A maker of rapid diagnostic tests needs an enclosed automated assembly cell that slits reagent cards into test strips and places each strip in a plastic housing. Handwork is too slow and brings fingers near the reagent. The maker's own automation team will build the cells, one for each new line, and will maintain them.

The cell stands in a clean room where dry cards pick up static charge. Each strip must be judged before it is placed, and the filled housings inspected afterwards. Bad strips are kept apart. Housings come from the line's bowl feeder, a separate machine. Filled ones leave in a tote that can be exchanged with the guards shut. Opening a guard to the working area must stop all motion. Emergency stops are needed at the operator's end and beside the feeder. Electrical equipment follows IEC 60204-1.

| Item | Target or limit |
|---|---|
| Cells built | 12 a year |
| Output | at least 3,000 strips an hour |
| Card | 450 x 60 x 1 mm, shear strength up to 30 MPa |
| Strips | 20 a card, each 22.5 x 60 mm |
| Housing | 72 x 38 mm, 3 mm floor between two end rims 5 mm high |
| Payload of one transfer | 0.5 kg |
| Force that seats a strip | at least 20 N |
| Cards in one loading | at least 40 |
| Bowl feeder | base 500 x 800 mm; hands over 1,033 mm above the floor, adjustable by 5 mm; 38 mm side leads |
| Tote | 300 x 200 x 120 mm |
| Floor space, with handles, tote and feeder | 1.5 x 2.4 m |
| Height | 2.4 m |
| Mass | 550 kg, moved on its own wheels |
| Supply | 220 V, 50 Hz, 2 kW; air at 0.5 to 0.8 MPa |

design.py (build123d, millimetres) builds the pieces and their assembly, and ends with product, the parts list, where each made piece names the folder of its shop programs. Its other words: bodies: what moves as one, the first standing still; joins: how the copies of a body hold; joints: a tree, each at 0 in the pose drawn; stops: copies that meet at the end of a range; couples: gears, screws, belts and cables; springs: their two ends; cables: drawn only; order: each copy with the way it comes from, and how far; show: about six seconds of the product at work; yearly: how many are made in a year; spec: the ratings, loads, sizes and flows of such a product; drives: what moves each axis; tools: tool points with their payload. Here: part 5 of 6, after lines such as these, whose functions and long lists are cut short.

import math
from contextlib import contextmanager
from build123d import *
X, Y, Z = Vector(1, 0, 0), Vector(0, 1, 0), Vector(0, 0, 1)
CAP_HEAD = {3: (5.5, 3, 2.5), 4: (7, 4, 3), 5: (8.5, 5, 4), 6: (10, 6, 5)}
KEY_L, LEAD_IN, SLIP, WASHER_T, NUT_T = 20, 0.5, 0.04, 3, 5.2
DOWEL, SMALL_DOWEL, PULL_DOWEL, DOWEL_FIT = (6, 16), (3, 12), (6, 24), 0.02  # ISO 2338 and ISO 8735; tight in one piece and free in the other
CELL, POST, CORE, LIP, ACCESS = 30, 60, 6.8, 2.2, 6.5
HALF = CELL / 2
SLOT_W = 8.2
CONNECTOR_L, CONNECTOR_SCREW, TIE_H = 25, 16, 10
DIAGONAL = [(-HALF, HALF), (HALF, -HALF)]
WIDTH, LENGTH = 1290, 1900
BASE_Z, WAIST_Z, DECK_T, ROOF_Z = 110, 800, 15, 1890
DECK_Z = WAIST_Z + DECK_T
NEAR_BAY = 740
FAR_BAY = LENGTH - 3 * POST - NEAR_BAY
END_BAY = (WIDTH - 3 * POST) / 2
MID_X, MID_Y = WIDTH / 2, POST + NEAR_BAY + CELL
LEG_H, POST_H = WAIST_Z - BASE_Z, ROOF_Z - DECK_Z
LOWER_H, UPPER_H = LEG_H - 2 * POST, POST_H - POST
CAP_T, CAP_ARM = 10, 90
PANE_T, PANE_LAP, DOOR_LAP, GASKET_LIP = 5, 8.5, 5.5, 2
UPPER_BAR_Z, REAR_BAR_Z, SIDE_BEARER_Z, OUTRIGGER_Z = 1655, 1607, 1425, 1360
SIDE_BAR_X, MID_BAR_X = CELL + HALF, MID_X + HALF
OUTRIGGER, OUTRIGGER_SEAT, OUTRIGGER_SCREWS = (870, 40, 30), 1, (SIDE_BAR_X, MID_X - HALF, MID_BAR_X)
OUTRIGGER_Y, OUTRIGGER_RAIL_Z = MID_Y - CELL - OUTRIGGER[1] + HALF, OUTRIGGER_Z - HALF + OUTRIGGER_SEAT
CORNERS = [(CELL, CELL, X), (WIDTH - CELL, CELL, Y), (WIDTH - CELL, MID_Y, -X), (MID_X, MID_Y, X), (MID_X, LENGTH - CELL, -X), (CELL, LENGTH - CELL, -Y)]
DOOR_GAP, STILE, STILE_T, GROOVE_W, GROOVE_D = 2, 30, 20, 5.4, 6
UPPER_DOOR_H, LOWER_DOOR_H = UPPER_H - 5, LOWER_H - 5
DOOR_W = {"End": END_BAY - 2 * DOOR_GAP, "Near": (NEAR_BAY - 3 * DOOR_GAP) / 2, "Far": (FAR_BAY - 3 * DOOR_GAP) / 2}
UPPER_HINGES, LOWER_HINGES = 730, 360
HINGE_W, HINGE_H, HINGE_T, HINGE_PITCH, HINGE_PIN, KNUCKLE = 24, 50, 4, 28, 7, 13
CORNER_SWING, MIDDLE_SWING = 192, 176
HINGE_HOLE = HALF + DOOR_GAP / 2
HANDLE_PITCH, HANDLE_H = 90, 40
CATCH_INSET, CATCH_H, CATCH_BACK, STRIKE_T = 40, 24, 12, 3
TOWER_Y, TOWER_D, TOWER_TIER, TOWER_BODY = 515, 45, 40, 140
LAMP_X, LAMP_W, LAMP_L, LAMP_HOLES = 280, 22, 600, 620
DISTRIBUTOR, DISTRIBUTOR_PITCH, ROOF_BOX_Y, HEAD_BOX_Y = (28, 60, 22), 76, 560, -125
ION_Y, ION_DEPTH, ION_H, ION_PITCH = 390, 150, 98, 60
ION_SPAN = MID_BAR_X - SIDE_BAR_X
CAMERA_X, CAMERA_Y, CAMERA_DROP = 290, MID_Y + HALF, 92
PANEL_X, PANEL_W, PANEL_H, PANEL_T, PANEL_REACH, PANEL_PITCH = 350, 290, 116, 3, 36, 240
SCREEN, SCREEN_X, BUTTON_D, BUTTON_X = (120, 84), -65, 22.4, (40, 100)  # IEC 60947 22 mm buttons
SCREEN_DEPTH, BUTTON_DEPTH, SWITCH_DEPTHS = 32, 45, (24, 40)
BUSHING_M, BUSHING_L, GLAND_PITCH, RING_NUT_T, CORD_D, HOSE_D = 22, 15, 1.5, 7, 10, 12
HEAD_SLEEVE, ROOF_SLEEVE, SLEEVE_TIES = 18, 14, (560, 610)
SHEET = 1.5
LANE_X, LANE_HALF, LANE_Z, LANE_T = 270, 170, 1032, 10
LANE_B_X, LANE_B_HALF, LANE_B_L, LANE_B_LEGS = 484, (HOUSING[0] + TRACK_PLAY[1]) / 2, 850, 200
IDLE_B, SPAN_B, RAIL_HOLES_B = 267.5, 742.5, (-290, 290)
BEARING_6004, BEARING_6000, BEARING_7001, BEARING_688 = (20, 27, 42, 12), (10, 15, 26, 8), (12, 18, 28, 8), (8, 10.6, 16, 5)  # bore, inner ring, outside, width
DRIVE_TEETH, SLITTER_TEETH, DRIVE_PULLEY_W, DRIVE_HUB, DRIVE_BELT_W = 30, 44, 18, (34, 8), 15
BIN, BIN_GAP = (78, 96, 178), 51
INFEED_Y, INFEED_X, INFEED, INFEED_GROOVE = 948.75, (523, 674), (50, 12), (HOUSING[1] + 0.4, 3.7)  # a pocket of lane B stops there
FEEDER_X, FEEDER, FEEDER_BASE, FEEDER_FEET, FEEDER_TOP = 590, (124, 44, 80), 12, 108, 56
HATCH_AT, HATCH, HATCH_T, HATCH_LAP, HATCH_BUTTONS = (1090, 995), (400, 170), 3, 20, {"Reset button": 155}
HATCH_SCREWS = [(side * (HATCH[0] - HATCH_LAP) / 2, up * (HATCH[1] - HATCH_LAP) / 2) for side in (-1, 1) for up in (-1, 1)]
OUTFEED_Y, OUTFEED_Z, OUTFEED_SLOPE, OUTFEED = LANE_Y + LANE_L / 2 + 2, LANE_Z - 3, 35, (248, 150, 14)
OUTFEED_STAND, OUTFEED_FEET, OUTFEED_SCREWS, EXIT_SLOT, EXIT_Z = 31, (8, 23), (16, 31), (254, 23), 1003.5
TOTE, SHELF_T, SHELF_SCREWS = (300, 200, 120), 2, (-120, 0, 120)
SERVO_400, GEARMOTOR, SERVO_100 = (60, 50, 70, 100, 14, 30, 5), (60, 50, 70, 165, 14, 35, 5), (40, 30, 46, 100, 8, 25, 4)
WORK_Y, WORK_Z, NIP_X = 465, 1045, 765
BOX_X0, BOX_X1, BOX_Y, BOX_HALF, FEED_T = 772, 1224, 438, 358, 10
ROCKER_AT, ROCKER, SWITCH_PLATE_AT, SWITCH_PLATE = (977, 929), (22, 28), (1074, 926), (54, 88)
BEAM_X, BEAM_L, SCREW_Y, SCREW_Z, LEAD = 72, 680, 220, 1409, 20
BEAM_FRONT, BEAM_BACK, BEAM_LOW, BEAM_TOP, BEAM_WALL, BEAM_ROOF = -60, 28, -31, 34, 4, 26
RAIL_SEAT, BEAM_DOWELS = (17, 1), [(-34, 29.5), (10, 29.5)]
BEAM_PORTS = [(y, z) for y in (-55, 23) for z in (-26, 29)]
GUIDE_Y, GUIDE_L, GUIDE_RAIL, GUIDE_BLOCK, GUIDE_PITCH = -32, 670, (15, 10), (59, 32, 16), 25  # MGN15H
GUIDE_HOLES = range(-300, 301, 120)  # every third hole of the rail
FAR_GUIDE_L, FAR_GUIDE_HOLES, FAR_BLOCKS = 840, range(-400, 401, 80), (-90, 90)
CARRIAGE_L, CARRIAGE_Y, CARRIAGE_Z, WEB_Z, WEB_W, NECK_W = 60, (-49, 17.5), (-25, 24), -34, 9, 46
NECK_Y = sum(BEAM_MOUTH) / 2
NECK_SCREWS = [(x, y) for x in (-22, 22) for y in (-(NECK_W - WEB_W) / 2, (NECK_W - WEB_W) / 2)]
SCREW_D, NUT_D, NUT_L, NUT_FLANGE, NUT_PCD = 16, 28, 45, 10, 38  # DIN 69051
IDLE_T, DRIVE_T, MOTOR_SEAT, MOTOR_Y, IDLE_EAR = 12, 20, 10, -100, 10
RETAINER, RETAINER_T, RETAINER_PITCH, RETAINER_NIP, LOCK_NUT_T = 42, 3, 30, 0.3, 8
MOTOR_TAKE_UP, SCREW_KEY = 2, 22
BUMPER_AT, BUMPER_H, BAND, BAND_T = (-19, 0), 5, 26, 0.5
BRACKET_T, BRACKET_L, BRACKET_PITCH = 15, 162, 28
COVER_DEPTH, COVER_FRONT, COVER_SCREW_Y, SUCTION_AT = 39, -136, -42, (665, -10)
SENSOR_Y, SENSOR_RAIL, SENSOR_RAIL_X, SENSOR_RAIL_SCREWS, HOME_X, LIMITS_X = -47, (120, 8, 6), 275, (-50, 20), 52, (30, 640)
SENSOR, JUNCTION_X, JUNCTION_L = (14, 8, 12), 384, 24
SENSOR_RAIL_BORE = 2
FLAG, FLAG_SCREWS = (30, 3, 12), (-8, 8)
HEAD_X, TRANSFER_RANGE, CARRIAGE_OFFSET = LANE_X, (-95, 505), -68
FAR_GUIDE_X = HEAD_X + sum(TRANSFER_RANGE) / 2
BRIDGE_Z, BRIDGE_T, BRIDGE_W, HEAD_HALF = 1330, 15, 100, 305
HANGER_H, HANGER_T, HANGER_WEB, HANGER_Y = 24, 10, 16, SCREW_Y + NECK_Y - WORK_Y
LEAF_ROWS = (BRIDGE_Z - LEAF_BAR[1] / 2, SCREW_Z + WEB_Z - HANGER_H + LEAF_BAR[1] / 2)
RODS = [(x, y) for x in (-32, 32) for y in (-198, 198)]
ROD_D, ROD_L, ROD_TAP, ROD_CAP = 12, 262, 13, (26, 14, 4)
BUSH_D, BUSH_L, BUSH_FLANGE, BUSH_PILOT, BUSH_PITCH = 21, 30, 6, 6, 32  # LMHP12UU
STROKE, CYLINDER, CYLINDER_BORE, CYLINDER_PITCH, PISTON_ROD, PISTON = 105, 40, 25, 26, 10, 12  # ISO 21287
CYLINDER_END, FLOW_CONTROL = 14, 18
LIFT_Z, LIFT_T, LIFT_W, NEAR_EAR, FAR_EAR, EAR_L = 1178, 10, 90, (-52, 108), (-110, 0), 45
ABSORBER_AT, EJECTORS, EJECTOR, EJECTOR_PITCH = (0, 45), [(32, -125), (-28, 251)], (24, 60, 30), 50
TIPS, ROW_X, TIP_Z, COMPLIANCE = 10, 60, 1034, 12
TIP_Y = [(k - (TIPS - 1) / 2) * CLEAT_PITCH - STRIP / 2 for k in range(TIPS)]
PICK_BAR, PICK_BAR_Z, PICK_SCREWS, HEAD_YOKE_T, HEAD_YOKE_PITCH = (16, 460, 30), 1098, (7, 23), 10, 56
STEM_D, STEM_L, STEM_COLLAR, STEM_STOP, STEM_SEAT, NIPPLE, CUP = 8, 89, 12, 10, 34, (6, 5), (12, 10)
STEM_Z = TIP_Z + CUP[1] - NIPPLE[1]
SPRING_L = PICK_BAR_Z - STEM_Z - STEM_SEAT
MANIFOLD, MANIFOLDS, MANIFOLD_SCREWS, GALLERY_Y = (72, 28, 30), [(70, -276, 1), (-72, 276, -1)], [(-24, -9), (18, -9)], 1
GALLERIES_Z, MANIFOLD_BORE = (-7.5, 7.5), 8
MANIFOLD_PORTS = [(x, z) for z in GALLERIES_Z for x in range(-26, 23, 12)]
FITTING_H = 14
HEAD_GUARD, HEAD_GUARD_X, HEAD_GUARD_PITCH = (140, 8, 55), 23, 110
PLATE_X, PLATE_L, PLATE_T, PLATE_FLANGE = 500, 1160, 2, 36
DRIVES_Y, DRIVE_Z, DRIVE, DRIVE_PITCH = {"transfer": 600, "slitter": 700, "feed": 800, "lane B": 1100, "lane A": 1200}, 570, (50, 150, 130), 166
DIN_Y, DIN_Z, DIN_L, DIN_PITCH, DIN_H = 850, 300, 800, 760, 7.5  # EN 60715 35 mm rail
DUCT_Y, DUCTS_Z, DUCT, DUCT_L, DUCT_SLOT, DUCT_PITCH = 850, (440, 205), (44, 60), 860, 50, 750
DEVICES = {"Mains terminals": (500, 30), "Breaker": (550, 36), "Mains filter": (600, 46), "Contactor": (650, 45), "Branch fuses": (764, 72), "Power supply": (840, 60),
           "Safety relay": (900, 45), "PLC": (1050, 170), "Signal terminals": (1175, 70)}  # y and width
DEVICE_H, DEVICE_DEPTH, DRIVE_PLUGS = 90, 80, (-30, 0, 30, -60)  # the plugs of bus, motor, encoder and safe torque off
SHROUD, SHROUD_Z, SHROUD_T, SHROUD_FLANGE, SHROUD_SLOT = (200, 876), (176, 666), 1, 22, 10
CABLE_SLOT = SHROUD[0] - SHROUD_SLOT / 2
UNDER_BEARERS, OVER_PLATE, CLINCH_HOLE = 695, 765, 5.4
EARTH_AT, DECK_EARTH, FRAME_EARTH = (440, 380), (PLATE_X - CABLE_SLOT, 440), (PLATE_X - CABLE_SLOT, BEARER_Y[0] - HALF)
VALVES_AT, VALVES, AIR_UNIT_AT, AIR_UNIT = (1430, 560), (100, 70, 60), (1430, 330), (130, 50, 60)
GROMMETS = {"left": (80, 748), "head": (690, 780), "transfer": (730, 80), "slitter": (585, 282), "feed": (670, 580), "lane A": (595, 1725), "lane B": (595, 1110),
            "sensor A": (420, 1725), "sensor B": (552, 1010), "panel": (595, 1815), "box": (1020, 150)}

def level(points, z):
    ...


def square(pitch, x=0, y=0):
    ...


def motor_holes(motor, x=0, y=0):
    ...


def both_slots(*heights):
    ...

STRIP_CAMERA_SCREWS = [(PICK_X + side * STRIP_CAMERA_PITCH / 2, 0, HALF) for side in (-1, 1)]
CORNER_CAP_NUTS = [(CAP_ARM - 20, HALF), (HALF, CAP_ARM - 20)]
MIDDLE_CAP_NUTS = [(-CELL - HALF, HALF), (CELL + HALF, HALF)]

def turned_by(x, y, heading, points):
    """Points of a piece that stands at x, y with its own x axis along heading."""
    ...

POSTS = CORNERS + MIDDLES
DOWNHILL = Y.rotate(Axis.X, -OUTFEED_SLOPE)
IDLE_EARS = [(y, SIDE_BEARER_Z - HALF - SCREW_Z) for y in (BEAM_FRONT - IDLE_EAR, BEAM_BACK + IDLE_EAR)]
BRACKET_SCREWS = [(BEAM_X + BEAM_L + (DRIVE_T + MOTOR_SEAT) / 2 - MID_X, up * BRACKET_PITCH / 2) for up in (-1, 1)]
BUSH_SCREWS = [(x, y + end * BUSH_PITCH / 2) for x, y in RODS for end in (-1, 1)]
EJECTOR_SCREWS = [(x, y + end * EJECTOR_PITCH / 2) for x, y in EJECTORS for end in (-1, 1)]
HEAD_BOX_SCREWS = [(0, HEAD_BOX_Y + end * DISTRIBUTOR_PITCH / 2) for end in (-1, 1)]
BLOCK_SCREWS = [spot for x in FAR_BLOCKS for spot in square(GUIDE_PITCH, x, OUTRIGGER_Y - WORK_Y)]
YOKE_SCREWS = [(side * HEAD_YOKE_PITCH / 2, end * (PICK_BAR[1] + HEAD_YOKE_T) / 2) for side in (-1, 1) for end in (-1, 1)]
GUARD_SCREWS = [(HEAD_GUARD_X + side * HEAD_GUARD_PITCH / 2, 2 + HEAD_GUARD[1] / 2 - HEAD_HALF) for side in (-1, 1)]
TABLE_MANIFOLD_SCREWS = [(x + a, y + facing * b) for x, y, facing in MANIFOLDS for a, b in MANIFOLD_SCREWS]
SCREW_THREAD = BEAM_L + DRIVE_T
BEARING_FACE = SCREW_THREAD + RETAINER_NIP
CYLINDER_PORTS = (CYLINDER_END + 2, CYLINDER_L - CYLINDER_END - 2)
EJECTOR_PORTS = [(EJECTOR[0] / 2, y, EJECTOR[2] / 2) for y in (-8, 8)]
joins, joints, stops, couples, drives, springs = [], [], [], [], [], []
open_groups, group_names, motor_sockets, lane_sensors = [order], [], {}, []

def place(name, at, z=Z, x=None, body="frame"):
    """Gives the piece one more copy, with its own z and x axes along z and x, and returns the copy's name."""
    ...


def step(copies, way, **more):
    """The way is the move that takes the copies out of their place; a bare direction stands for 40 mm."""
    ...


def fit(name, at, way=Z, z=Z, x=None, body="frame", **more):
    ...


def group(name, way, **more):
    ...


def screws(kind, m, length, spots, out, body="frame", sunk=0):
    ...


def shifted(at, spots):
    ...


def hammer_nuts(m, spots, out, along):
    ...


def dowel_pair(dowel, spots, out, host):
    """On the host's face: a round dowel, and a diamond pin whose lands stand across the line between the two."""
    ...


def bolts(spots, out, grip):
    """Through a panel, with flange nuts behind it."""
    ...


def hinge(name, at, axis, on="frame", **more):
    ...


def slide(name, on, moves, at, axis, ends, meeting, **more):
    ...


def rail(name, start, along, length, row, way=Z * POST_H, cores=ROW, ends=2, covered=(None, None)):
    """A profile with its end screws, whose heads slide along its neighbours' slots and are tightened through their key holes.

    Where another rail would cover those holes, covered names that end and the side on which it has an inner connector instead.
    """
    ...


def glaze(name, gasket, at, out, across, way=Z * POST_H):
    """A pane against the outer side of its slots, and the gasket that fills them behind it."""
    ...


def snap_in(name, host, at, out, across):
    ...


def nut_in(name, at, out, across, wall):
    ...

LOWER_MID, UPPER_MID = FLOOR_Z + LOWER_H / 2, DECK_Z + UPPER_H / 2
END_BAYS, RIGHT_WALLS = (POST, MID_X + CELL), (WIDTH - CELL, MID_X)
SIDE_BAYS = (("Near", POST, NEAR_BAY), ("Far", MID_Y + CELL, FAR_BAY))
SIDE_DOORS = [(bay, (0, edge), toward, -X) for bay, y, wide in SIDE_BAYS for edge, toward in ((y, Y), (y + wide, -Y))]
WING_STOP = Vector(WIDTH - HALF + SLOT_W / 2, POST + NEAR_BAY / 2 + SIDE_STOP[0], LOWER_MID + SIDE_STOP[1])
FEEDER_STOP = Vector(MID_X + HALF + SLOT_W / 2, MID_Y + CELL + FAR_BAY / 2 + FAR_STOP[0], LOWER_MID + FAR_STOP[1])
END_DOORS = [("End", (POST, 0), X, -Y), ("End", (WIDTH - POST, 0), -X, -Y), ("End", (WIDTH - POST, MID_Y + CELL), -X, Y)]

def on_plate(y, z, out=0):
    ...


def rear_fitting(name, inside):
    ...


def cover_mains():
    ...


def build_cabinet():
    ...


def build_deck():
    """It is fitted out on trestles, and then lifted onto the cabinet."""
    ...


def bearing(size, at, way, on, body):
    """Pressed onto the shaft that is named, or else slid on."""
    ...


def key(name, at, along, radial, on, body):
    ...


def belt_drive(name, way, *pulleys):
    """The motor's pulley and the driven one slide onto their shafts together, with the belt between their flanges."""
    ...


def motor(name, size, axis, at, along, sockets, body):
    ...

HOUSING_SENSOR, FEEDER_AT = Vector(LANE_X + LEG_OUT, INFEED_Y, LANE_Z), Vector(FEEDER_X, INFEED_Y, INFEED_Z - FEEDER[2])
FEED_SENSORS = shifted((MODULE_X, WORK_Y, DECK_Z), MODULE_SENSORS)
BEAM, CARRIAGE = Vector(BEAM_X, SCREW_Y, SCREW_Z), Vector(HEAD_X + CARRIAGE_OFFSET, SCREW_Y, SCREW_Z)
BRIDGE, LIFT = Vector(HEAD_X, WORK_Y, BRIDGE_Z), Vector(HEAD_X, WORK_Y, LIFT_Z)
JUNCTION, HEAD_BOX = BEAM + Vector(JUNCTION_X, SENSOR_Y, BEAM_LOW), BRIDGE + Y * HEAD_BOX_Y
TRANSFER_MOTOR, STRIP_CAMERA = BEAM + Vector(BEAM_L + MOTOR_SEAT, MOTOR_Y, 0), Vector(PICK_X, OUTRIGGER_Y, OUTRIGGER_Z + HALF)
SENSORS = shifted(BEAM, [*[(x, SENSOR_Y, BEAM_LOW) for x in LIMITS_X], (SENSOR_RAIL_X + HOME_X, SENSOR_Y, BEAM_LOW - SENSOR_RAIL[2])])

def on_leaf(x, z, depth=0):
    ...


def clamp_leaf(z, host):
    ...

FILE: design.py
def build_beam():
    def across(x, spots):
        return shifted(BEAM, [(x, y, z) for y, z in spots])

    housing = fit("Beam housing", BEAM)
    for x, out in ((0, -X), (BEAM_L, X)):
        dowel_pair(SMALL_DOWEL, across(x, BEAM_DOWELS), out, housing)
    guide = BEAM + Vector(BEAM_L / 2, GUIDE_Y, BEAM_ROOF)
    fit("Guide rail", guide, Z * -70)
    screws("Cap", 3, 12, shifted(guide, [(x, 0, -5.5) for x in GUIDE_HOLES]), -Z)
    with group("carriage", X * 720):
        carriage = fit("Carriage", CARRIAGE, body="carriage")
        fit("Guide block", CARRIAGE + Vector(0, GUIDE_Y, BEAM_ROOF), body="carriage")
        screws("Cap", 3, 35, shifted(CARRIAGE, level(square(GUIDE_PITCH, 0, GUIDE_Y), CARRIAGE_Z[0] + CAP_HEAD[3][1])), -Z, "carriage")
        screw, nut = step([place("Ball screw", BEAM, X, body="ball screw"), place("Ball nut", CARRIAGE + X * (CARRIAGE_L / 2), X, body="carriage")], X * 220)
        screws("Button", 5, 20, shifted(CARRIAGE, [(CARRIAGE_L / 2 + NUT_FLANGE, 0, up * NUT_PCD / 2) for up in (-1, 1)]), X, "carriage")
    bearing(6000, BEAM - X, -X, screw, "ball screw")
    with group("idle plate", -X):
        fit("Idle end plate", BEAM, z=X)
        left = fit("Bumper", across(0, [BUMPER_AT])[0], X, X)
    screws("Cap", 4, 16, across(4.5 - IDLE_T, BEAM_PORTS), -X)
    with group("drive plate", X * 60):
        fit("Drive end plate", BEAM + X * BEAM_L, z=X)
        right = fit("Bumper", across(BEAM_L, [BUMPER_AT])[0], -X, -X)
    screws("Cap", 4, 30, across(SCREW_THREAD, BEAM_PORTS), X)
    for k in (2, 1):
        bearing(7001, BEAM + X * (BEARING_FACE - k * BEARING_7001[3]), X, None, "ball screw")
    fit("Bearing retainer", BEAM + X * BEARING_FACE, X, X)
    screws("Button", 4, 10, across(BEARING_FACE + RETAINER_T, square(RETAINER_PITCH)), X)
    fit("Lock nut", BEAM + X * BEARING_FACE, X, X, body="ball screw")
    key("Screw key", BEAM + X * (SCREW_THREAD + SCREW_KEY), X, Y, screw, "ball screw")
    case, rotor = motor("Transfer servo", SERVO_400, "transfer", TRANSFER_MOTOR, X, -Z, "transfer motor")
    for spot in across(BEAM_L + MOTOR_SEAT - 7, motor_holes(SERVO_400, MOTOR_Y)):
        screws("Cap", 5, 25, [spot], -X)
    step([place("Flange nut", spot, X) for spot in across(SCREW_THREAD, motor_holes(SERVO_400, MOTOR_Y))], X)
    pulley = BEAM + X * (SCREW_THREAD + LOCK_NUT_T + 1 + DRIVE_PULLEY_W / 2)
    belt_drive("Transfer belt", X, ("Motor pulley", pulley + Y * MOTOR_Y, -X, -Y, SERVO_400[4], "transfer motor"), ("Screw pulley", pulley, X, Y, BEARING_6000[0], "ball screw"))
    fit("Belt cover", BEAM + X * SCREW_THREAD, X, X)
    for z, out in ((BEAM_LOW - SHEET, -Z), (BEAM_TOP + SHEET, Z)):
        screws("Button", 4, 8, across(SCREW_THREAD - 4, [(COVER_SCREW_Y, z)]), out)
    band = BEAM + Vector(BEAM_L / 2, NECK_Y, BEAM_LOW - BAND_T)
    fit("Sealing band", band, -Z)
    screws("Button", 4, 8, [band + X * (end * (BEAM_L + IDLE_T) / 2) for end in (-1, 1)], -Z)
    fit("Fitting M8", BEAM + Vector(*SUCTION_AT, BEAM_TOP))
    strip = BEAM + Vector(SENSOR_RAIL_X, SENSOR_Y, BEAM_LOW)
    fit("Sensor rail", strip, -Z)
    screws("Cap", 3, 8, shifted(strip, [(x, 0, SENSOR_RAIL_BORE - SENSOR_RAIL[2]) for x in SENSOR_RAIL_SCREWS]), -Z)
    step([place("Limit sensor", spot) for spot in SENSORS] + [place("Sensor junction", JUNCTION)], -Z)
    screws("Cap", 3, 16, shifted(Z * -SENSOR[2], [*SENSORS, JUNCTION]), -Z)
    hanger = CARRIAGE + Vector(0, NECK_Y, WEB_Z - HANGER_H)
    with group("hanger", -Z):
        web = fit("Hanger", hanger, body="carriage")
        fit("Flexure leaf", on_leaf(0, BRIDGE_Z), -Y, body="carriage")
        clamp_leaf(LEAF_ROWS[1], web)
        flag = hanger + Vector(0, -NECK_W / 2, HANGER_H - HANGER_T / 2)
        fit("Sensor flag", flag, -Y, body="carriage")
        screws("Countersunk", 3, 8, shifted(flag, [(x, -FLAG[1]) for x in FLAG_SCREWS]), -Y, "carriage")
    screws("Cap", 4, 16, shifted(hanger, level(NECK_SCREWS, HANGER_H - HANGER_T)), -Z, "carriage")
    slide("transfer", "frame", "carriage", CARRIAGE + Vector(0, GUIDE_Y, BEAM_ROOF - 5), X, TRANSFER_RANGE, [[carriage, left], [nut, right]], after={"lift": STROKE})
    hinge("ball screw", BEAM, X)
    hinge("transfer motor", TRANSFER_MOTOR, X)
    couples.append({"follows": "ball screw", "drive": "transfer", "ratio": -360 / LEAD, "between": [screw, nut], "unit": True})
    drives.append({"joint": "transfer", "by": [case, rotor], "rated": 350, "peak": 1050, "speed": 800})


def tips(facing):
    """The stems of the right (1) or left (-1) row, from their manifold outward."""
    return [Vector(HEAD_X + facing * ROW_X, WORK_Y + facing * y, STEM_Z) for y in TIP_Y]


def on_manifold(manifold, x, y, z):
    return LIFT + Vector(manifold[0] + x, manifold[1] + manifold[2] * y, MANIFOLD[2] / 2 + z)


def build_head():
    with group("bridge", -Z):
        bridge = fit("Bridge", BRIDGE, body="carriage")
        step([place("Ball bushing", spot, body="carriage") for spot in shifted(BRIDGE, RODS)], Z)
        screws("Cap", 4, 16, shifted(BRIDGE, level(BUSH_SCREWS, BUSH_FLANGE)), Z, "carriage")
        barrel, piston = step([place("Cylinder barrel", BRIDGE, body="carriage"), place("Cylinder piston", BRIDGE, body="head")], Z * 160)
        screws("Cap", 5, 25, shifted(BRIDGE, level(square(CYLINDER_PITCH), -BRIDGE_T)), -Z, "carriage")
        absorber = fit("Shock absorber", LIFT + Vector(*ABSORBER_AT, STROKE), Z * 60, body="carriage")
        step([place("Ejector", spot, Z, out, "carriage") for spot, out in zip(shifted(BRIDGE, EJECTORS), (X, -X))], Z)
        fit("Head distributor", HEAD_BOX, body="carriage")
        screws("Button", 4, 10, shifted(BRIDGE, level(HEAD_BOX_SCREWS, 3)), Z, "carriage")
        screws("Cap", 4, 40, shifted(BRIDGE, level(EJECTOR_SCREWS, EJECTOR[2])), Z, "carriage")
    screws("Cap", 3, 18, shifted(BRIDGE, level(BLOCK_SCREWS, -BRIDGE_T)), -Z, "carriage")
    clamp_leaf(LEAF_ROWS[0], bridge)
    with group("head", Z * -280):
        for facing in (1, -1):
            bar = fit("Pickup bar", (HEAD_X + facing * ROW_X, WORK_Y, PICK_BAR_Z), x=X * facing, body="head")
            row = {f"pickup {k + 1 + TIPS * (facing < 0)}": tip for k, tip in enumerate(tips(facing))}
            coils = step([place("Pickup spring", tip + Z * STEM_SEAT, body="head") for tip in row.values()], -Z)
            stems = step([place("Pickup stem", tip, body=name) for name, tip in row.items()], Z * -60)
            nuts = step([place("Fitting M5", tip + Z * STEM_L, body=name) for name, tip in row.items()], Z)
            cups = step([place("Suction cup", (tip.X, tip.Y, TIP_Z), body=name) for name, tip in row.items()], -Z)
            for (name, tip), coil, stem, nut, cup in zip(row.items(), coils, stems, nuts, cups):
                joins.append([cup, stem, "press"])
                slide(name, "head", name, (tip.X, tip.Y, PICK_BAR_Z + PICK_BAR[2] / 2), Z, (0, COMPLIANCE), [[nut, bar], [stem, bar]])
                springs.append({"copy": coil, "from": ["head", tip + Z * (STEM_SEAT + SPRING_L)], "to": [name, tip + Z * STEM_SEAT]})
        for out in (-Y, Y):
            yoke = Vector(HEAD_X, WORK_Y, PICK_BAR_Z) + out * ((PICK_BAR[1] + HEAD_YOKE_T) / 2)
            fit("Head yoke", yoke, out, body="head")
            screws("Cap", 4, 16, shifted(yoke + out * (HEAD_YOKE_T / 2), [(side * ROW_X, 0, z) for side in (-1, 1) for z in PICK_SCREWS]), out, "head")
        table = fit("Lift table", LIFT, body="head")
        screws("Countersunk", 5, 20, shifted(LIFT, YOKE_SCREWS), Z, "head")
        fit("Head guard", LIFT + Vector(HEAD_GUARD_X, GUARD_SCREWS[0][1], -LIFT_T), -Z, body="head")
        screws("Countersunk", 4, 20, shifted(LIFT, GUARD_SCREWS), Z, "head")
        for manifold in MANIFOLDS:
            out = Y * manifold[2]
            with group("manifold", Z):
                fit("Cup valve bank", on_manifold(manifold, 0, 0, 0), Z, Z * manifold[2], body="head")
                step([place("Fitting M5", on_manifold(manifold, x, MANIFOLD[1] / 2, z), out, body="head") for x, z in MANIFOLD_PORTS], out)
                step([place("Fitting M8", on_manifold(manifold, MANIFOLD[0] / 2, GALLERY_Y, z), X, body="head") for z in GALLERIES_Z], X)
        screws("Cap", 4, 30, shifted(LIFT, level(TABLE_MANIFOLD_SCREWS, MANIFOLD[2] - MANIFOLD_BORE)), Z, "head", MANIFOLD_BORE)
    step([place("Guide rod", spot, body="head") for spot in shifted(LIFT, RODS)], Z * ROD_L)  # the bushings place the rods, and the piston rod is screwed last
    screws("Cap", 6, 20, shifted(LIFT, level(RODS, -LIFT_T)), -Z, "head")
    screws("Cap", 6, 20, [LIFT - Z * LIFT_T], -Z, "head")
    step([place("Rod cap", spot, body="head") for spot in shifted(LIFT, level(RODS, ROD_L))], Z)
    screws("Cap", 6, 20, shifted(LIFT, level(RODS, ROD_L + ROD_CAP[1] - 4)), Z, "head")
    slide("lift", "carriage", "head", BRIDGE, Z, (0, STROKE), [[piston, barrel], [table, absorber]])
    joints.insert(-2 * TIPS, joints.pop())
    drives.append({"joint": "lift", "by": [barrel, piston], "rated": 206, "peak": 245, "speed": 300, "brake": True})  # at 0.5 and 0.6 MPa; its brake is a pair of pilot check valves


def build_gantry():
    bracket = Vector(MID_X, POST, SCREW_Z + (BEAM_LOW + BEAM_TOP) / 2)
    step([place("Double slot nut", bracket + X * side, Y, Z) for side in (-HALF, HALF)], Z * POST_H)
    fit("Beam bracket", bracket, Y)
    screws("Cap", 5, 16, shifted(bracket, [(x, BRACKET_T - 6, z) for x, z in both_slots(-HINGE_PITCH / 2, HINGE_PITCH / 2)]), Y, sunk=BRACKET_T)
    seats = [Vector(x, MID_Y - CELL, OUTRIGGER_Z) for x in OUTRIGGER_SCREWS]
    hammer_nuts(6, seats, -Y, Z)
    with group("gantry", Z * POST_H):
        build_beam()
        with group("outrigger guide", Z):
            fit("Outrigger", (0, OUTRIGGER_Y, OUTRIGGER_Z))
            guide = Vector(FAR_GUIDE_X, OUTRIGGER_Y, OUTRIGGER_RAIL_Z)
            fit("Long guide rail", guide, -Z)
            screws("Cap", 3, 12, shifted(guide, [(x, 0, -5.5) for x in FAR_GUIDE_HOLES]), -Z)
            for x in FAR_BLOCKS[::-1]:
                fit("Guide block", (HEAD_X + x, guide.Y, guide.Z), X * -(HEAD_X + x), body="carriage")
            fit("Strip camera", STRIP_CAMERA)
            screws("Button", 4, 10, shifted((0, OUTRIGGER_Y, OUTRIGGER_Z + 3), STRIP_CAMERA_SCREWS), Z)
        build_head()
    screws("Cap", 5, 25, shifted(bracket, [(x, 0, z) for x, z in BRACKET_SCREWS]), -Y)
    step([place("Washer", spot - Y * OUTRIGGER[1], -Y) for spot in seats], -Y)
    screws("Cap", 6, 50, shifted(Y * -(OUTRIGGER[1] + WASHER_T), seats), -Y)
    with group("beam bearer", Z * POST_H):
        bearer = rail("Side bearer", (SIDE_BAR_X, POST, SIDE_BEARER_Z), Y, NEAR_BAY, Z, cores=[(0, -HALF), (0, HALF)])
        hammer_nuts(6, shifted(BEAM, [(-IDLE_T, y, z) for y, z in IDLE_EARS]), X, Y)
    screws("Cap", 6, 20, shifted(BEAM, [(0, y, z) for y, z in IDLE_EARS]), X)
    snap_in("Small cable tie", bearer, (POST, GROMMETS["left"][1], SIDE_BEARER_Z + HALF), X, Z)


IONIZER = Vector(SIDE_BAR_X + ION_SPAN / 2, ION_Y + ION_DEPTH / 2, UPPER_BAR_Z - HALF)
CAMERA = Vector(CAMERA_X, CAMERA_Y, UPPER_BAR_Z - HALF - CAMERA_DROP)
PANEL = Vector(PANEL_X, LENGTH - SIDE_BAR_X, REAR_BAR_Z - HALF)
ROOF_PANEL_Z = ROOF_Z - HALF + SLOT_W / 2
LAMPS = [Vector(MID_X + side * LAMP_X, y + wide / 2, ROOF_PANEL_Z - PANE_T) for side, (_, y, wide) in ((-1, SIDE_BAYS[0]), (1, SIDE_BAYS[0]), (-1, SIDE_BAYS[1]))]
TOWER, ROOF_BOX = Vector(CELL, TOWER_Y, ROOF_Z), Vector(MID_X - CELL, ROOF_BOX_Y, ROOF_Z - CELL - HALF)


def roof_light(bay, lamp, out, way):
    """A roof panel with its gasket and lamp; the wing's is the same one turned over."""
    up, x = Y.cross(out), MID_X + out.X * (CELL + END_BAY / 2)
    for name, top, t in (("panel", ROOF_PANEL_Z, PANE_T), ("gasket", lamp.Z, SLOT_W - PANE_T)):
        fit(f"{bay} roof {name}", Vector(x, lamp.Y, top - t / 2) - up * (t / 2), way, up, -out)
    fit("Lamp", lamp, -Z)
    screws("Button", 5, 12, shifted(lamp, [(0, end * LAMP_HOLES / 2, PANE_T) for end in (-1, 1)]), Z)


HATCH_FACE = Vector(MID_X + HALF + SLOT_W / 2 + HATCH_T, *HATCH_AT)


def build_infeed():
    track = FEEDER_AT + Z * FEEDER[2]
    fit("Infeed track", track, X * 160)
    screws("Countersunk", 5, 16, shifted(track, [(side * FEEDER_TOP / 2, 0, INFEED[1] - INFEED_GROOVE[1]) for side in (-1, 1)]), Z)
    with group("hatch", X * 60):
        fit("Infeed hatch", HATCH_FACE - X * HATCH_T, X, X)
        for name, y in HATCH_BUTTONS.items():
            nut_in(name, HATCH_FACE + Y * y, X, Y, HATCH_T)
    bolts(shifted(HATCH_FACE, [(0, y, z) for y, z in HATCH_SCREWS]), X, HATCH_T + PANE_T)

def build_outfeed():
    shelf, lip, up = Vector(LANE_X, LENGTH, WAIST_Z), Vector(LANE_X, OUTFEED_Y, OUTFEED_Z), X.cross(DOWNHILL)
    holes = shifted(shelf, [(x, 0, -HALF) for x in SHELF_SCREWS])
    hammer_nuts(6, holes, Y, X)
    board = fit("Tote shelf", shelf, Y)
    screws("Button", 6, 10, shifted(Y * SHELF_T, holes), Y)
    fit("Outfeed chute", lip, DOWNHILL * 90, up, X)
    step([place("Button screw M4x8", lip + DOWNHILL * y + up * SHEET, up) for y in OUTFEED_SCREWS], None, path=[up * 13, Z * 60, Y * -60])
    joins.append([fit("Tote", shelf + Y * (TOTE[1] / 2 + 4 * SHELF_T), X * -(TOTE[0] + POST)), board, "rests"])


def build_chamber():
    single, roof = [(0, 0)], ROOF_Z - CELL
    joins.append([fit("Reject bin", (LANE_B_X, IDLE_B - BIN_GAP - BIN[1] / 2, DECK_Z), Y * -IDLE_B), "Deck-1", "rests"])
    with group("camera bridge", Z * 500):
        with group("camera", Z):
            rail("Camera drop", CAMERA + Z * CAMERA_DROP, -Z, CAMERA_DROP, Y, cores=single, ends=1)
            fit("Camera hood", CAMERA, -Z)
            screws("Button", 8, 20, [CAMERA - Z * SHEET], -Z)
            fit("Camera", CAMERA - Z * SHEET, -Z)
            screws("Button", 5, 12, [CAMERA + X * side for side in (-CELL, CELL)], Z)
        rail("Camera bar", (POST, CAMERA_Y, UPPER_BAR_Z), X, END_BAY, Z, X * END_BAY, single)
    with group("overhead bars", Z * 500):
        left, right = (rail("Side bar", (x, POST, UPPER_BAR_Z), Y, NEAR_BAY, Z, cores=single) for x in (SIDE_BAR_X, MID_BAR_X))
        snap_in("Small cable tie", left, (POST, GROMMETS["left"][1], UPPER_BAR_Z), X, Z)
        for y in SLEEVE_TIES:
            snap_in("Cable tie", right, (MID_BAR_X, y, UPPER_BAR_Z + HALF), Z, Y)
        holes = shifted(IONIZER, [(side * ION_SPAN / 2, end * ION_PITCH / 2) for side in (-1, 1) for end in (-1, 1)])
        hammer_nuts(6, holes, -Z, Y)
        fit("Ionizer", IONIZER, -Z)
        screws("Button", 6, 12, shifted(Z * -4, holes), -Z)
    with group("operator panel", Z * POST_H):
        rail("Rear bar", (POST, PANEL.Y, REAR_BAR_Z), X, END_BAY, Z, cores=single)
        holes = [PANEL + X * (side * PANEL_PITCH / 2) for side in (-1, 1)]
        hammer_nuts(6, holes, -Z, X)
        panel = fit("Operator panel", PANEL, -Z)
        screws("Button", 6, 10, shifted(Z * -PANEL_T, holes), -Z)
        snap_in("Touch screen", panel, PANEL + Vector(SCREEN_X, PANEL_REACH, -PANEL_H / 2), Y, -X)  # its own screw clips hold it
        for name, x in zip(("Reset button", "Stop button"), BUTTON_X):
            nut_in(name, PANEL + Vector(x, PANEL_REACH, -PANEL_H / 2), Y, -X, PANEL_T)
        glaze("Operator pane", "Rear pane gasket", (POST + END_BAY / 2, LENGTH - HALF, UPPER_MID), Y, -X, Y)
    for (bay, y, wide), x in zip(SIDE_BAYS, RIGHT_WALLS):
        glaze(f"{bay} side pane", f"{bay} pane gasket", (x + HALF, y + wide / 2, UPPER_MID), X, Y)
    build_infeed()
    build_outfeed()
    with group("roof", Z * 100):
        rail("Near rail", (MID_X, POST, roof), Y, NEAR_BAY, -Z, covered=(Y, X))
        holes = [ROOF_BOX + Y * (end * DISTRIBUTOR_PITCH / 2) for end in (-1, 1)]
        hammer_nuts(4, holes, -X, Y)
        fit("Roof distributor", ROOF_BOX, -X, -X, Z)
        screws("Button", 4, 10, shifted(X * -3, holes), -X)
        for out, x, lamp in zip((-X, X), END_BAYS, LAMPS):
            roof_light("Near", lamp, out, out)
            rail("Near rail", (MID_X + out.X * (MID_X - CELL), POST, roof), Y, NEAR_BAY, -Z, out, covered=(Y if out == -X else None, X))
            for y, way in ((CELL, -Y), (MID_Y, Y)):
                rail("End rail", (x, y, roof), X, END_BAY, -Z, way, covered=(-out, -way))
        roof_light("Far", LAMPS[2], -X, Y)
        for x, inward in ((CELL, X), (MID_X, -X)):
            rail("Far roof rail", (x, MID_Y + CELL, roof), Y, FAR_BAY, -Z, Y * LENGTH, covered=(-Y, inward))
        rail("End rail", (POST, LENGTH - CELL, roof), X, END_BAY, -Z, Y)
    nuts, cores = [], []
    for k, (x, y, heading) in enumerate(POSTS):
        corner = k < len(CORNERS)
        spots = turned_by(x, y, heading, CORNER_CAP_NUTS if corner else MIDDLE_CAP_NUTS)
        for spot, along in zip(level(spots, ROOF_Z), (heading, Z.cross(heading) if corner else heading)):
            hammer_nuts(6, [spot], Z, along)
        fit("Corner cap" if corner else "Middle cap", (x, y, ROOF_Z), x=heading)
        nuts, cores = nuts + spots, cores + turned_by(x, y, heading, DIAGONAL)
    screws("Countersunk", 8, 25, level(cores, ROOF_Z + CAP_T), Z)
    screws("Countersunk", 6, 16, level(nuts, ROOF_Z + CAP_T), Z)
    hammer_nuts(6, shifted(TOWER, DIAGONAL), Z, Y)
    step([place("Tower base", TOWER), *[place(f"{colour} tier", TOWER + Z * (TOWER_BODY + k * TOWER_TIER)) for k, colour in enumerate(("Green", "Amber", "Red"))]], Z)
    screws("Button", 6, 12, shifted(TOWER, level(DIAGONAL, 4)), Z)


def hang_door(name, tier, bay, edge, toward, out):
    """Returns where its catch hangs."""
    upper = tier == "Upper"
    wide, (middle, high, opening, hinges) = DOOR_W[bay], (UPPER_MID, UPPER_DOOR_H, UPPER_H, UPPER_HINGES) if upper else (LOWER_MID, LOWER_DOOR_H, LOWER_H, LOWER_HINGES)
    near, far, top, pin, latch = STILE / 2, wide - STILE / 2, (high - STILE) / 2, -DOOR_GAP / 2, wide - STILE - CATCH_INSET

    def at(u, v, w=0):
        return Vector(*edge, middle + v) + toward * (DOOR_GAP + u) + out * w

    def member(piece, spot, inward):
        return fit(piece, spot, Z, out.cross(inward), inward, name)

    def cross_member(up):
        bar, corners = member(f"{bay} door rail", at(wide / 2, up * top), Z * -up), []
        for u, inward in ((near, toward), (far, -toward)):
            corners.append(fit("Door corner", at(u, up * top), -inward, out, inward if out.cross(inward).Z * up < 0 else Z * -up, name))
            joins.append([corners[-1], bar, "press"])
        return corners

    catch = at(latch, opening / 2, -SIDE_BAR_X)
    hammer_nuts(6, [catch], -Z, toward)
    holder = fit("Door switch" if upper else "Door catch", catch, -out, x=out)
    screws("Cap", 6, 20, [catch - Z * 12.5], -Z, sunk=CATCH_H)
    rows = [(i * hinges + j * HINGE_PITCH) / 2 for i in (-1, 1) for j in (-1, 1)]
    with group("door", out):
        corners = cross_member(-1)
        stiles = [member(f"{tier} hinge stile", at(near, 0), toward), member(f"{tier} handle stile", at(far, 0), -toward)]
        fit(f"{bay} door {'pane' if upper else 'panel'}", at(wide / 2, 0, -(STILE_T + PANE_T) / 2), Z * high, out, toward, name)
        with group("door head", Z):
            corners += cross_member(1)
        joins.extend([corner, stile, "press"] for corner, stile in zip(corners, stiles * 2))
        fit("Handle", at(far, 0), out, out, Z, name)
        screws("Button", 6, 30, [at(far, end * HANDLE_PITCH / 2, -STILE_T) for end in (-1, 1)], -out, name)
        strike = fit("Switch magnet" if upper else "Strike", at(latch, top, -STILE_T), -out, -out, toward, name)
        screws("Countersunk", 3, 8, [at(latch, top, -STILE_T - STRIKE_T)], -out, name)
        for up in (-1, 1):
            step([place("Hinge door leaf", at(pin, up * hinges / 2), out, toward, name), place("Hinge frame leaf", at(pin, up * hinges / 2), out, toward)], out)
        screws("Countersunk", 5, 12, [at(pin + HINGE_HOLE, v, HINGE_T) for v in rows], out, name)
    screws("Countersunk", 5, 12, [at(pin - HINGE_HOLE, v, HINGE_T) for v in rows], out)
    hinge(name, at(pin, hinges / 2, HINGE_PIN), toward.cross(out), range=(0, MIDDLE_SWING if out == -X and abs(edge[1] - MID_Y) == CELL else CORNER_SWING))
    stops.append({"joint": name, "at": 0, "between": [strike, holder]})
    return catch


build_cabinet()
build_deck()
build_gantry()
build_chamber()
cover_mains()
DOOR_SWITCHES = [hang_door(f"upper door {k + 1}", "Upper", *door) for k, door in enumerate(END_DOORS[::-1] + SIDE_DOORS)]
for number, cabinet_door in enumerate(SIDE_DOORS, 1):
    hang_door(f"lower door {number}", "Lower", *cabinet_door)


# ---------------------------------------------------------------- Cables and tubes

cables, duct_lanes = [], []
MOTOR_LEAD, ENCODER_LEAD, MAINS_LEAD, SIGNAL_LEAD, SENSOR_LEAD = (7, "black rubber"), (6, "black rubber"), (6, "black rubber"), (4, "grey rubber"), (3, "#c8c8c8 plastic")
CORD, TRUNK_CORES = (CORD_D, "black rubber"), ((4, "#6b4226 plastic"), (4, "#2a62c9 plastic"))
EARTH_LEAD, AIR_TUBE, YELLOW, GREEN = (4, "#9bb52a plastic"), (6, "black plastic"), "#f2b71e plastic", "#8fe63a plastic"


def run(radius, *corners, body="frame"):
    """Points and directions along straight legs, whose corners are rounded as far as the legs allow."""
    corners = [Vector(c) for c in corners]
    corners = corners[:1] + [b for a, b in zip(corners, corners[1:]) if (b - a).length > 0.01]
    legs = [b - a for a, b in zip(corners, corners[1:])]
    room = [leg.length * (0.95 if k in (0, len(legs) - 1) else 0.49) for k, leg in enumerate(legs)]
    points = [(corners[0], legs[0])]
    for k, corner in enumerate(corners[1:-1]):
        before, after = legs[k].normalized(), legs[k + 1].normalized()
        half = math.radians(before.get_angle(after)) / 2
        cut = min(radius * math.tan(half), *room[k:k + 2])
        if cut > 0.5:
            middle = [(corner + (after - before).normalized() * (cut * math.tan(half / 2)), before + after)]
            points += [(corner - before * cut, before), *middle * (half > 0.4), (corner + after * cut, after)]
    return [[body, spot, way.normalized()] for spot, way in [*points, (corners[-1], legs[-1])]]


def cable(kind, through):
    cables.append({"d": kind[0], "finish": kind[1], "through": through})


def lead(kind, *corners, body="frame"):
    cable(kind, run(4 * kind[0], *corners, body=body))


def terminal(name, side, along=0):
    """On a device's upper (1) or lower (-1) face, as (y, z)."""
    return DEVICES[name][0] + along, DIN_Z + side * DEVICE_H / 2


def duct_lane(end):
    """The next free place in the duct that serves this terminal: its height, and how far it lies from the backplate."""
    duct = DUCTS_Z[end[1] < DIN_Z]
    layer, out = divmod(duct_lanes.count(duct), 6)
    duct_lanes.append(duct)
    return duct + 7 * (layer % 5) * (1 if duct > DIN_Z else -1) - (14 if duct > DIN_Z else -14), 14 + 7 * out


def ducted(kind, start, end):
    z, out = duct_lane(end)
    lead(kind, on_plate(*start, out), on_plate(start[0], z, out), on_plate(end[0], z, out), on_plate(*end, out))


def homeward(kind, end, *corners):
    """From its last corner down to the upper duct, and in by the duct's open end."""
    (z, out), last = duct_lane(end), Vector(corners[-1])
    lead(kind, *corners, (last.X, last.Y, z), on_plate(last.Y, z, out) if not 0 < PLATE_X - last.X < 110 else on_plate(DUCT_Y + DUCT_L / 2 + 100, z, out), on_plate(end[0], z, out), on_plate(*end, out))


def in_grommet(name, z, x=0, y=0):
    return Vector(*GROMMETS[name], z) + Vector(x, y)


def over_plate(kind, place_in_grommet, end, *corners):
    """From its last corner through the deck beside lane B, over the backplate and down the mains cover's slot."""
    hole, low = in_grommet("sensor B", Vector(corners[-1]).Z, 0, 4.5 * place_in_grommet), EARTH_AT[1] + 12 + 5 * place_in_grommet
    lead(kind, *corners, hole, (hole.X, hole.Y, OVER_PLATE - 18), on_plate(hole.Y, OVER_PLATE - 18, CABLE_SLOT), on_plate(hole.Y, low, CABLE_SLOT), on_plate(end[0], low, 50), on_plate(*end, 50))


def wire_cabinet():
    gland, switch, inlet = rear_fitting("Mains gland", 0), rear_fitting("Isolator", BUTTON_DEPTH), rear_fitting("Air inlet", 0)
    lead(CORD, (gland.X, gland.Y + 70, 6), gland + Y * 70, gland - Y * 100, switch + Vector(0, -55, -5), switch - Z * 5)
    mains = terminal("Mains terminals", -1)
    z, out = duct_lane(mains)
    lead(CORD, switch + Z * 5, switch + Vector(0, -90, 5), (switch.X, switch.Y - 90, z), on_plate(switch.Y - 90, z - 20, out), on_plate(1400, z - 20, out), on_plate(1320, z, out), on_plate(mains[0], z, out), on_plate(*mains, out))
    trunk = [("Mains terminals", 4), ("Breaker", 0), ("Mains filter", 0), ("Contactor", 0), ("Contactor", DUCT_SLOT), ("Branch fuses", -12)]
    links = [(a, b, side) for a, b, side in zip(trunk, trunk[1:], (1, -1, 1, -1, 1))] + [(("Mains filter", -14), ("Branch fuses", 28), 1)]
    for (first, a), (second, b), side in links:
        for core, pole in zip(TRUNK_CORES, (-3, 3)):
            ducted(core, terminal(first, side, a + pole), terminal(second, side, b + pole))
    ducted(MAINS_LEAD, terminal("Branch fuses", -1, 28), terminal("Power supply", -1, 15))
    earth = terminal("Mains terminals", 1, -10)
    lead(EARTH_LEAD, on_plate(*earth, 22), on_plate(earth[0], EARTH_AT[1], 22), on_plate(*EARTH_AT, 22), on_plate(*EARTH_AT, 2))
    for out, screw in ((34, Vector(*DECK_EARTH, WAIST_Z - 2.5)), (46, Vector(*FRAME_EARTH, WAIST_Z - POST - WASHER_T - 3))):
        lead(EARTH_LEAD, on_plate(*earth, out), on_plate(earth[0], EARTH_AT[1], out), (screw.X, screw.Y, EARTH_AT[1]), screw)
    rows = list(DRIVES_Y.values())
    for y, fuse in zip(rows, (-26, -19, -5, -1, 23)):
        ducted(MAINS_LEAD, (y, DRIVE_Z - DRIVE[1] / 2), terminal("Branch fuses", 1, fuse))
    for plug, source, first in ((DRIVE_PLUGS[0], DEVICES["PLC"][0] + 70, rows[-1] + 4), (DRIVE_PLUGS[3], DEVICES["Safety relay"][0], rows[0] - 4)):
        for a, b in zip(rows, rows[1:]):
            lead(SIGNAL_LEAD, *[on_plate(y, DRIVE_Z + plug, DRIVE[2] + out) for y, out in ((a + 4, 10), (a + 4, 30), (b - 4, 30), (b - 4, 10))])
        lead(SIGNAL_LEAD, *[on_plate(source, DIN_Z + 12, out) for out in (DEVICE_DEPTH, DRIVE[2] + 30)], *[on_plate(first, DRIVE_Z + plug, DRIVE[2] + out) for out in (30, 10)])
    for start, end in ((("Power supply", 0), ("Signal terminals", 30)), (("PLC", 50), ("Signal terminals", -25)), (("Safety relay", 10), ("Signal terminals", 20)), (("Safety relay", 4), ("PLC", -50)),
                        (("Safety relay", -4), ("Contactor", 10)), (("Safety relay", -10), ("Contactor", DUCT_SLOT + 10))):
        ducted(SIGNAL_LEAD, terminal(start[0], -1, start[1]), terminal(end[0], -1, end[1]))
    (y, z), half = AIR_UNIT_AT, AIR_UNIT[0] / 2
    lead((HOSE_D, "#2a62c9 plastic"), inlet, inlet - Y * 150, on_plate(y + half + 120, z, 30), on_plate(y + half, z, 30))
    lead((8, "#2a62c9 plastic"), *[on_plate(*spot) for spot in ((y - half, z, 45), (y - half - 35, z, 45), (y - half - 35, DUCTS_Z[0], 75), (y - half - 35, VALVES_AT[1], 13), (y - VALVES[0] / 2, VALVES_AT[1], 13))])
    ducted(SIGNAL_LEAD, (y + 30, z + AIR_UNIT[1] / 2), terminal("Safety relay", 1, 12))
    ducted(SIGNAL_LEAD, (y - 12, VALVES_AT[1] - VALVES[1] / 2), terminal("PLC", 1, 60))
    stop = rear_fitting("Stop button", BUTTON_DEPTH)
    homeward(SIGNAL_LEAD, terminal("Safety relay", 1, 4), stop, stop - Y * 40)
    stop = WING_STOP - X * BUTTON_DEPTH
    homeward(SIGNAL_LEAD, terminal("Safety relay", 1, -13), stop, stop - X * 40)


def wire_motors():
    for k, (axis, y) in enumerate(DRIVES_Y.items()):
        plugs, way = motor_sockets[axis]
        for side, kind, plug, height in zip((-1, 1), (MOTOR_LEAD, ENCODER_LEAD), plugs, DRIVE_PLUGS[1:]):
            hole = in_grommet(axis, DECK_Z + 15) + (plugs[1] - plugs[0]).normalized() * (5 * side)
            out, top, row = CABLE_SLOT + 66 + 24 * k - 6 * side, OVER_PLATE + 5 * side, y + 4 * side
            reach = plug + way * (abs((hole - plug).dot(way)) if abs(way.Z) < 0.5 else 36)
            down = [on_plate(hole.Y, top, out), on_plate(hole.Y, UNDER_BEARERS, out), on_plate(row, UNDER_BEARERS, out), on_plate(row, UNDER_BEARERS, CABLE_SLOT)]
            if abs(hole.Y - y) < POST:
                down = [on_plate(row, top, CABLE_SLOT)]
            lead(kind, plug, reach, *[(hole.X, hole.Y, reach.Z)] * (way.Z > 0.5), hole, (hole.X, hole.Y, top),
                 *down, on_plate(row, DRIVE_Z + height, CABLE_SLOT), on_plate(row, DRIVE_Z + height, DRIVE[2] + 10))


def wire_deck():
    a, b = lane_sensors
    homeward(SENSOR_LEAD, terminal("PLC", 1, 50), a, in_grommet("sensor A", a.Z))
    over_plate(SENSOR_LEAD, 0, terminal("PLC", 1, -30), b)
    eye, gap = HOUSING_SENSOR + Vector(0, -SENSOR[1] / 2, 8), LANE_X + LANE_HALF + 3
    over_plate(SENSOR_LEAD, -1, terminal("PLC", 1, -36), eye, eye - Y * 12, (gap, eye.Y - 40, eye.Z), (gap, eye.Y - 40, DECK_Z + 80), (gap + 70, INFEED_Y + 18, DECK_Z + 80),
               (GROMMETS["sensor B"][0], INFEED_Y + 18, DECK_Z + 80))
    over_plate(SIGNAL_LEAD, -2, terminal("Safety relay", 1, 18), FEEDER_AT, (FEEDER_X, INFEED_Y, DECK_Z + 50))
    for k, y in enumerate(HATCH_BUTTONS.values(), 1):
        back = HATCH_FACE + Vector(-BUTTON_DEPTH, y)
        over_plate(SIGNAL_LEAD, k, terminal("Safety relay", 1, 9 * k), back, *[(GROMMETS["sensor B"][0], back.Y, z) for z in (back.Z, DECK_Z + 60 - 10 * k)])
    for k, sensor in enumerate(shifted((0, -SENSOR[1] / 2, SENSOR[2] / 2), FEED_SENSORS)):
        hole = in_grommet("box", DECK_Z + 25, 12 * k - 6)
        homeward(SENSOR_LEAD, terminal("PLC", 1, 8 * k - 62), sensor, sensor - Y * 30, hole + Y * 60, hole)
    for side, (x, z), depth in zip((-1, 1), (ROCKER_AT, SWITCH_PLATE_AT), SWITCH_DEPTHS):
        homeward(SIGNAL_LEAD, terminal("PLC", 1, 4 * side - 55), (x, BOX_Y - BOX_HALF + depth, z), (x, GROMMETS["box"][1], z), in_grommet("box", DECK_Z + 20, 0, 4 * side))
    stop = FEEDER_STOP - X * BUTTON_DEPTH
    homeward(SIGNAL_LEAD, terminal("Safety relay", 1, -8), stop, stop - X * 40)
    for k, (x, depth, end) in enumerate(zip((SCREEN_X, *BUTTON_X), (SCREEN_DEPTH, BUTTON_DEPTH, BUTTON_DEPTH), (terminal("PLC", 1, 40), terminal("Safety relay", 1, -4), terminal("Safety relay", 1, -12)))):
        back, hole = PANEL + Vector(x, PANEL_REACH - depth, -PANEL_H / 2), in_grommet("panel", REAR_BAR_Z, 0, 6 * k - 6)
        homeward(SIGNAL_LEAD, end, back, (back.X, hole.Y, back.Z), (back.X, hole.Y, hole.Z), hole)


def wire_beam():
    left, right, home = (spot - Z * 4 for spot in SENSORS)
    junction, half, end = JUNCTION - Z * 4, X * (SENSOR[0] / 2), X * (JUNCTION_L / 2)
    cable((6, "black rubber"), run(70, *shifted(home - half, [(0, 0, -3), (-78, 0, -3), (-78, 0, -48), (8, 0, -55), (52, 0, -28)]), JUNCTION - Vector(8, 0, SENSOR[2])))
    lead(SENSOR_LEAD, left + half, left + X * 25, left + Vector(50, -9, 2), junction + Vector(-45, -9, 2), junction - end * 2, junction - end)
    lead(SENSOR_LEAD, right - half, junction + end)
    hole = in_grommet("transfer", junction.Z - 20, 0, -7)
    homeward(SENSOR_LEAD, terminal("PLC", 1, 0), junction - Y * (SENSOR[1] / 2), junction - Y * 17, (hole.X, junction.Y - 17, junction.Z), hole)
    port, hole, valve = BEAM + Vector(*SUCTION_AT, BEAM_TOP + FITTING_H), in_grommet("transfer", 0, 0, 7), on_plate(VALVES_AT[0] - 36, VALVES_AT[1] + VALVES[1] / 2, 13)
    lead(AIR_TUBE, port, port + Z * 26, (port.X, hole.Y - 5, port.Z + 26), (port.X, hole.Y - 5, port.Z - 110), hole + Z * (port.Z - 220), hole + Z * (UNDER_BEARERS + 20),
         (valve.X, hole.Y, UNDER_BEARERS + 20), (valve.X, valve.Y, UNDER_BEARERS + 20), valve)


def wire_roof():
    wide, long, high = DISTRIBUTOR
    face, y = ROOF_BOX - X * high, DEVICES["Signal terminals"][0] + DUCT_SLOT / 2
    climb, under = GROMMETS["left"][1], ROOF_Z - POST - 8
    low, beside, across = DUCTS_Z[1] - 8, DUCT_Y + SHROUD[1] / 2 + 56, UNDER_BEARERS + 24
    cabinet = [on_plate(*spot) for spot in ((y, DIN_Z - DEVICE_H / 2, 44), (y, low, 44), (beside, low, 44), (beside, low, 160), (beside, across, 160))]
    lead((ROOF_SLEEVE, "#b9c832 plastic"), *cabinet, in_grommet("left", across), in_grommet("left", DECK_Z + 40),
         *[(x, climb, z) for x, z in ((SIDE_BAR_X, LANE_Z), (SIDE_BAR_X, 1320), (POST + TIE_H, 1385), (POST + TIE_H, 1470), (SIDE_BAR_X, 1545), (POST + TIE_H, 1625), (POST + TIE_H, 1680), (CELL, under))],
         (110, 590, under), (face.X - 100, 590, under), face - X * 50, face)
    top, port = LAMPS[0].Z - 5, face + Y * 24  # the leads lie behind the roof rails
    lead(SIGNAL_LEAD, port, port - X * 25, (face.X - 70, port.Y, top), (LAMPS[0].X + LAMP_W / 2, port.Y, top))
    ends = ((LAMPS[0].Y + LAMP_HOLES / 2 + 10, top), (MID_Y - 34, top), (MID_Y - 34, under), (MID_Y + 34, under), (MID_Y + 34, top), (LAMPS[2].Y - LAMP_HOLES / 2 - 10, top))
    lead(SIGNAL_LEAD, *[(LAMPS[0].X, *end) for end in ends])
    bottom = ROOF_BOX + Vector(-high / 2, 0, -wide / 2)
    lead(SIGNAL_LEAD, bottom, bottom - Z * 17, bottom + Vector(95, 0, -17), (bottom.X + 95, bottom.Y, top), (LAMPS[1].X - LAMP_W / 2, bottom.Y, top))
    near, corner = ROOF_BOX + Vector(-high / 2, -long / 2, 0), POST + 5
    lead(SIGNAL_LEAD, near + Z * 9, (near.X, corner, near.Z + 9), (POST + CELL, corner, near.Z + 9), (POST + CELL, TOWER_Y, near.Z + 9), TOWER + Vector(POST, 0, 14), TOWER + Vector(12, 0, 14))
    bar = [(near.X + 3, corner + 6, near.Z), (MID_BAR_X - HALF - 4, corner, near.Z - 120), (MID_BAR_X - HALF - 4, corner, UPPER_BAR_Z + 6)]
    lead(SIGNAL_LEAD, near + X * 3, *bar, (bar[-1][0], IONIZER.Y, bar[-1][2]), (bar[-1][0], IONIZER.Y, IONIZER.Z))
    socket, far = CAMERA + Vector(60, 0, -SHEET - 104), near + Y * long
    lead(SIGNAL_LEAD, far, (far.X, MID_Y - 34, far.Z), (far.X, MID_Y - 34, UPPER_BAR_Z), (socket.X + 80, MID_Y - 8, UPPER_BAR_Z), socket + X * 80, socket)
    socket = STRIP_CAMERA + Vector(16, -8, 38)
    lead(SIGNAL_LEAD, far - X * 6, *[(far.X - 6, MID_Y - 40, z) for z in (far.Z, socket.Z)], (far.X - 6, socket.Y, socket.Z), socket)
    wing, *switches = (spot - Z * (CATCH_H / 2) for spot in DOOR_SWITCHES)
    lead(SENSOR_LEAD, bottom + Y * 20, (bottom.X, bottom.Y + 20, wing.Z), wing - Y * 50, wing - Y * CATCH_BACK)
    first, second = (spot + Y * CATCH_BACK for spot in switches[:2])
    behind = Vector(0, 16, 0)
    lead(SENSOR_LEAD, near - Z * 9, (near.X, first.Y + 70, near.Z - 9), (near.X, first.Y + 24, first.Z), first + Vector(8, 24), first + X * 8)
    lead(SENSOR_LEAD, first - X * 8, first - X * 8 + behind, second + X * 8 + behind, second + X * 8)
    backs = [spot + X * CATCH_BACK for spot in switches[2:]]
    starts = [[second - X * 8, second - X * 8 + behind, (backs[0].X + 14, second.Y + behind.Y, second.Z)], *[[back + Y * 8, back + Vector(14, 8)] for back in backs]]
    for start, back in zip(starts, backs):
        lead(SENSOR_LEAD, *start, back + Vector(14, -8), back - Y * 8)


def wire_head():
    _, long, high = DISTRIBUTOR
    y, z = VALVES_AT
    bar = UPPER_BAR_Z + HALF + TIE_H
    riser = run(80, on_plate(y + VALVES[0] / 2, z, 13), on_plate(y + 200, z, 13), on_plate(y + 200, DIN_Z, -60), on_plate(GROMMETS["head"][1], DIN_Z, -60), in_grommet("head", DIN_Z),
                in_grommet("head", DECK_Z + 30), in_grommet("head", LANE_Z - 60, 6, 32), in_grommet("head", 1420, 6, 32), (680, 770, 1500), (560, 770, 1595), (610, 750, bar + 22),
                (MID_BAR_X, 640, bar), (MID_BAR_X, 360, bar), (MID_BAR_X - 26, 335, bar))
    cable((HEAD_SLEEVE, GREEN), riser + [["carriage", HEAD_BOX + Z * high, -Z.rotate(Axis.Y, 40)]])
    back = HEAD_BOX + Vector(0, long / 2, high / 2)
    for k, z in enumerate(CYLINDER_PORTS):
        port, start = BRIDGE + Vector(CYLINDER / 2 + FLOW_CONTROL, 0, z), back + Vector(8, 0, 8 * k - 2)
        lead(AIR_TUBE, start, start + Y * 30, port + Vector(26, -50, -20 * k), port + X * 26, port, body="carriage")
        reed, start = BRIDGE + Vector(-CYLINDER / 2 - 2, -3, z), back + Vector(-8, 0, 8 * k - 2)
        lead(SENSOR_LEAD, start, start + Y * 30, reed - Y * 40, reed, body="carriage")
    for (x, y), manifold in zip(EJECTORS, MANIFOLDS):
        facing, ejector = manifold[2], BRIDGE + Vector(x, y)
        start = HEAD_BOX + Vector(-6, -facing * 22, high)
        lead(AIR_TUBE, start, start + Z * 45, *[BRIDGE + Vector(-46, along, high + 45) for along in (-20, y - 40) if facing < 0], ejector + Z * (high + 45), ejector + Z * (EJECTOR[2] + 8), body="carriage")
        start, end = HEAD_BOX + Vector(facing * 6, -long / 2, high / 2), ejector + Vector(6 if facing > 0 else -22, -EJECTOR[1] / 2, high / 2)
        over = [(end.X, end.Y - y, end.Z + z) for y, z in ((110, 0), (60, 24), (30, 24))] + [ejector + Vector(-6, -16, EJECTOR[2] + 16)]
        lead(SENSOR_LEAD, start, start - Y * 20, (end.X, start.Y - 20, end.Z), *([end] if facing > 0 else [*over, over[-1] - Z * 16]), body="carriage")
        for k, ((a, b, c), z) in enumerate(zip(EJECTOR_PORTS, GALLERIES_Z)):
            port, inlet = ejector + Vector(facing * (a + 10), b, c), on_manifold(manifold, MANIFOLD[0] / 2 + FITTING_H, GALLERY_Y, z)
            if facing > 0:
                upper = run(22, port, port + X * 24, port + Vector(24, 0, -24), body="carriage")
                lower = run(24, *shifted(inlet, [(-10, 110 + 8 * k, 60 - 8 * k), (36 - 8 * k, 60, 72 - 8 * k), (36 - 8 * k, 0, 0)]), inlet, body="head")
            else:
                upper = run(24, port, port - X * 26, port + Vector(-26, 20, -24), body="carriage")
                lower = run(24, *shifted(inlet, [(-48, -70, 44 - 8 * k), (-44, -150, 24 - 8 * k), (30, -150, 0), (30, 0, 0)]), inlet, body="head")
            cable((6, YELLOW if facing > 0 else "#3fae4a plastic"), upper + lower)
        start, plug = HEAD_BOX + Vector(6, -facing * 22, high), on_manifold(manifold, facing * 28, 6, MANIFOLD[2] / 2)
        edge = Vector(plug.X, plug.Y + facing * 90, start.Z + 56)
        upper = run(16, start, start + Z * 56, *[BRIDGE + Vector(-54, along, high + 56) for along in (-40, 140) if facing < 0], edge, edge - Z * 90, body="carriage")
        cable((4, YELLOW), upper + run(16, plug + Vector(0, facing * 30, 24), plug + Z * 24, plug, body="head"))  # the valve bank's bus lead
        row = tips(facing)
        ports = sorted((on_manifold(manifold, x, MANIFOLD[1] / 2 + FITTING_H, z) for x, z in MANIFOLD_PORTS), key=lambda p: (p.Z, abs(p.X - row[0].X)))
        for k, (port, tip) in enumerate(zip(ports, row)):
            above = Vector(tip.X, tip.Y, port.Z + 3 * k)
            arch = run(36, port, *[port + Y * (facing * (12 + 8 * k))] * (k > 0), above, tip + Z * (STEM_L + FITTING_H), body="head")
            cable((4, YELLOW), arch[:-2] + [[f"pickup {k + 1 + TIPS * (facing < 0)}", *arch[-1][1:]]])


wire_cabinet()
wire_motors()
wire_deck()
wire_beam()
wire_roof()
wire_head()


# ---------------------------------------------------------------- Lists of pieces

MADE = {
    ("aluminium 6063-T6", "aluminium"): (
        "Corner leg", "Base side rail", "Waist side rail", "Base end rail", "Bearer", "Side upright", "End upright", "End rail", "Near rail", "Far roof rail",
        "Near waist rail", "Far base rail", "Far waist rail", "Centre post",
        "Left corner post", "Right corner post", "Side post", "End post", "Side bearer", "Side bar", "Rear bar", "Camera bar", "Camera drop",
        "Upper hinge stile", "Lower hinge stile", "Upper handle stile", "Lower handle stile", "End door rail", "Near door rail", "Far door rail", "Fence"),
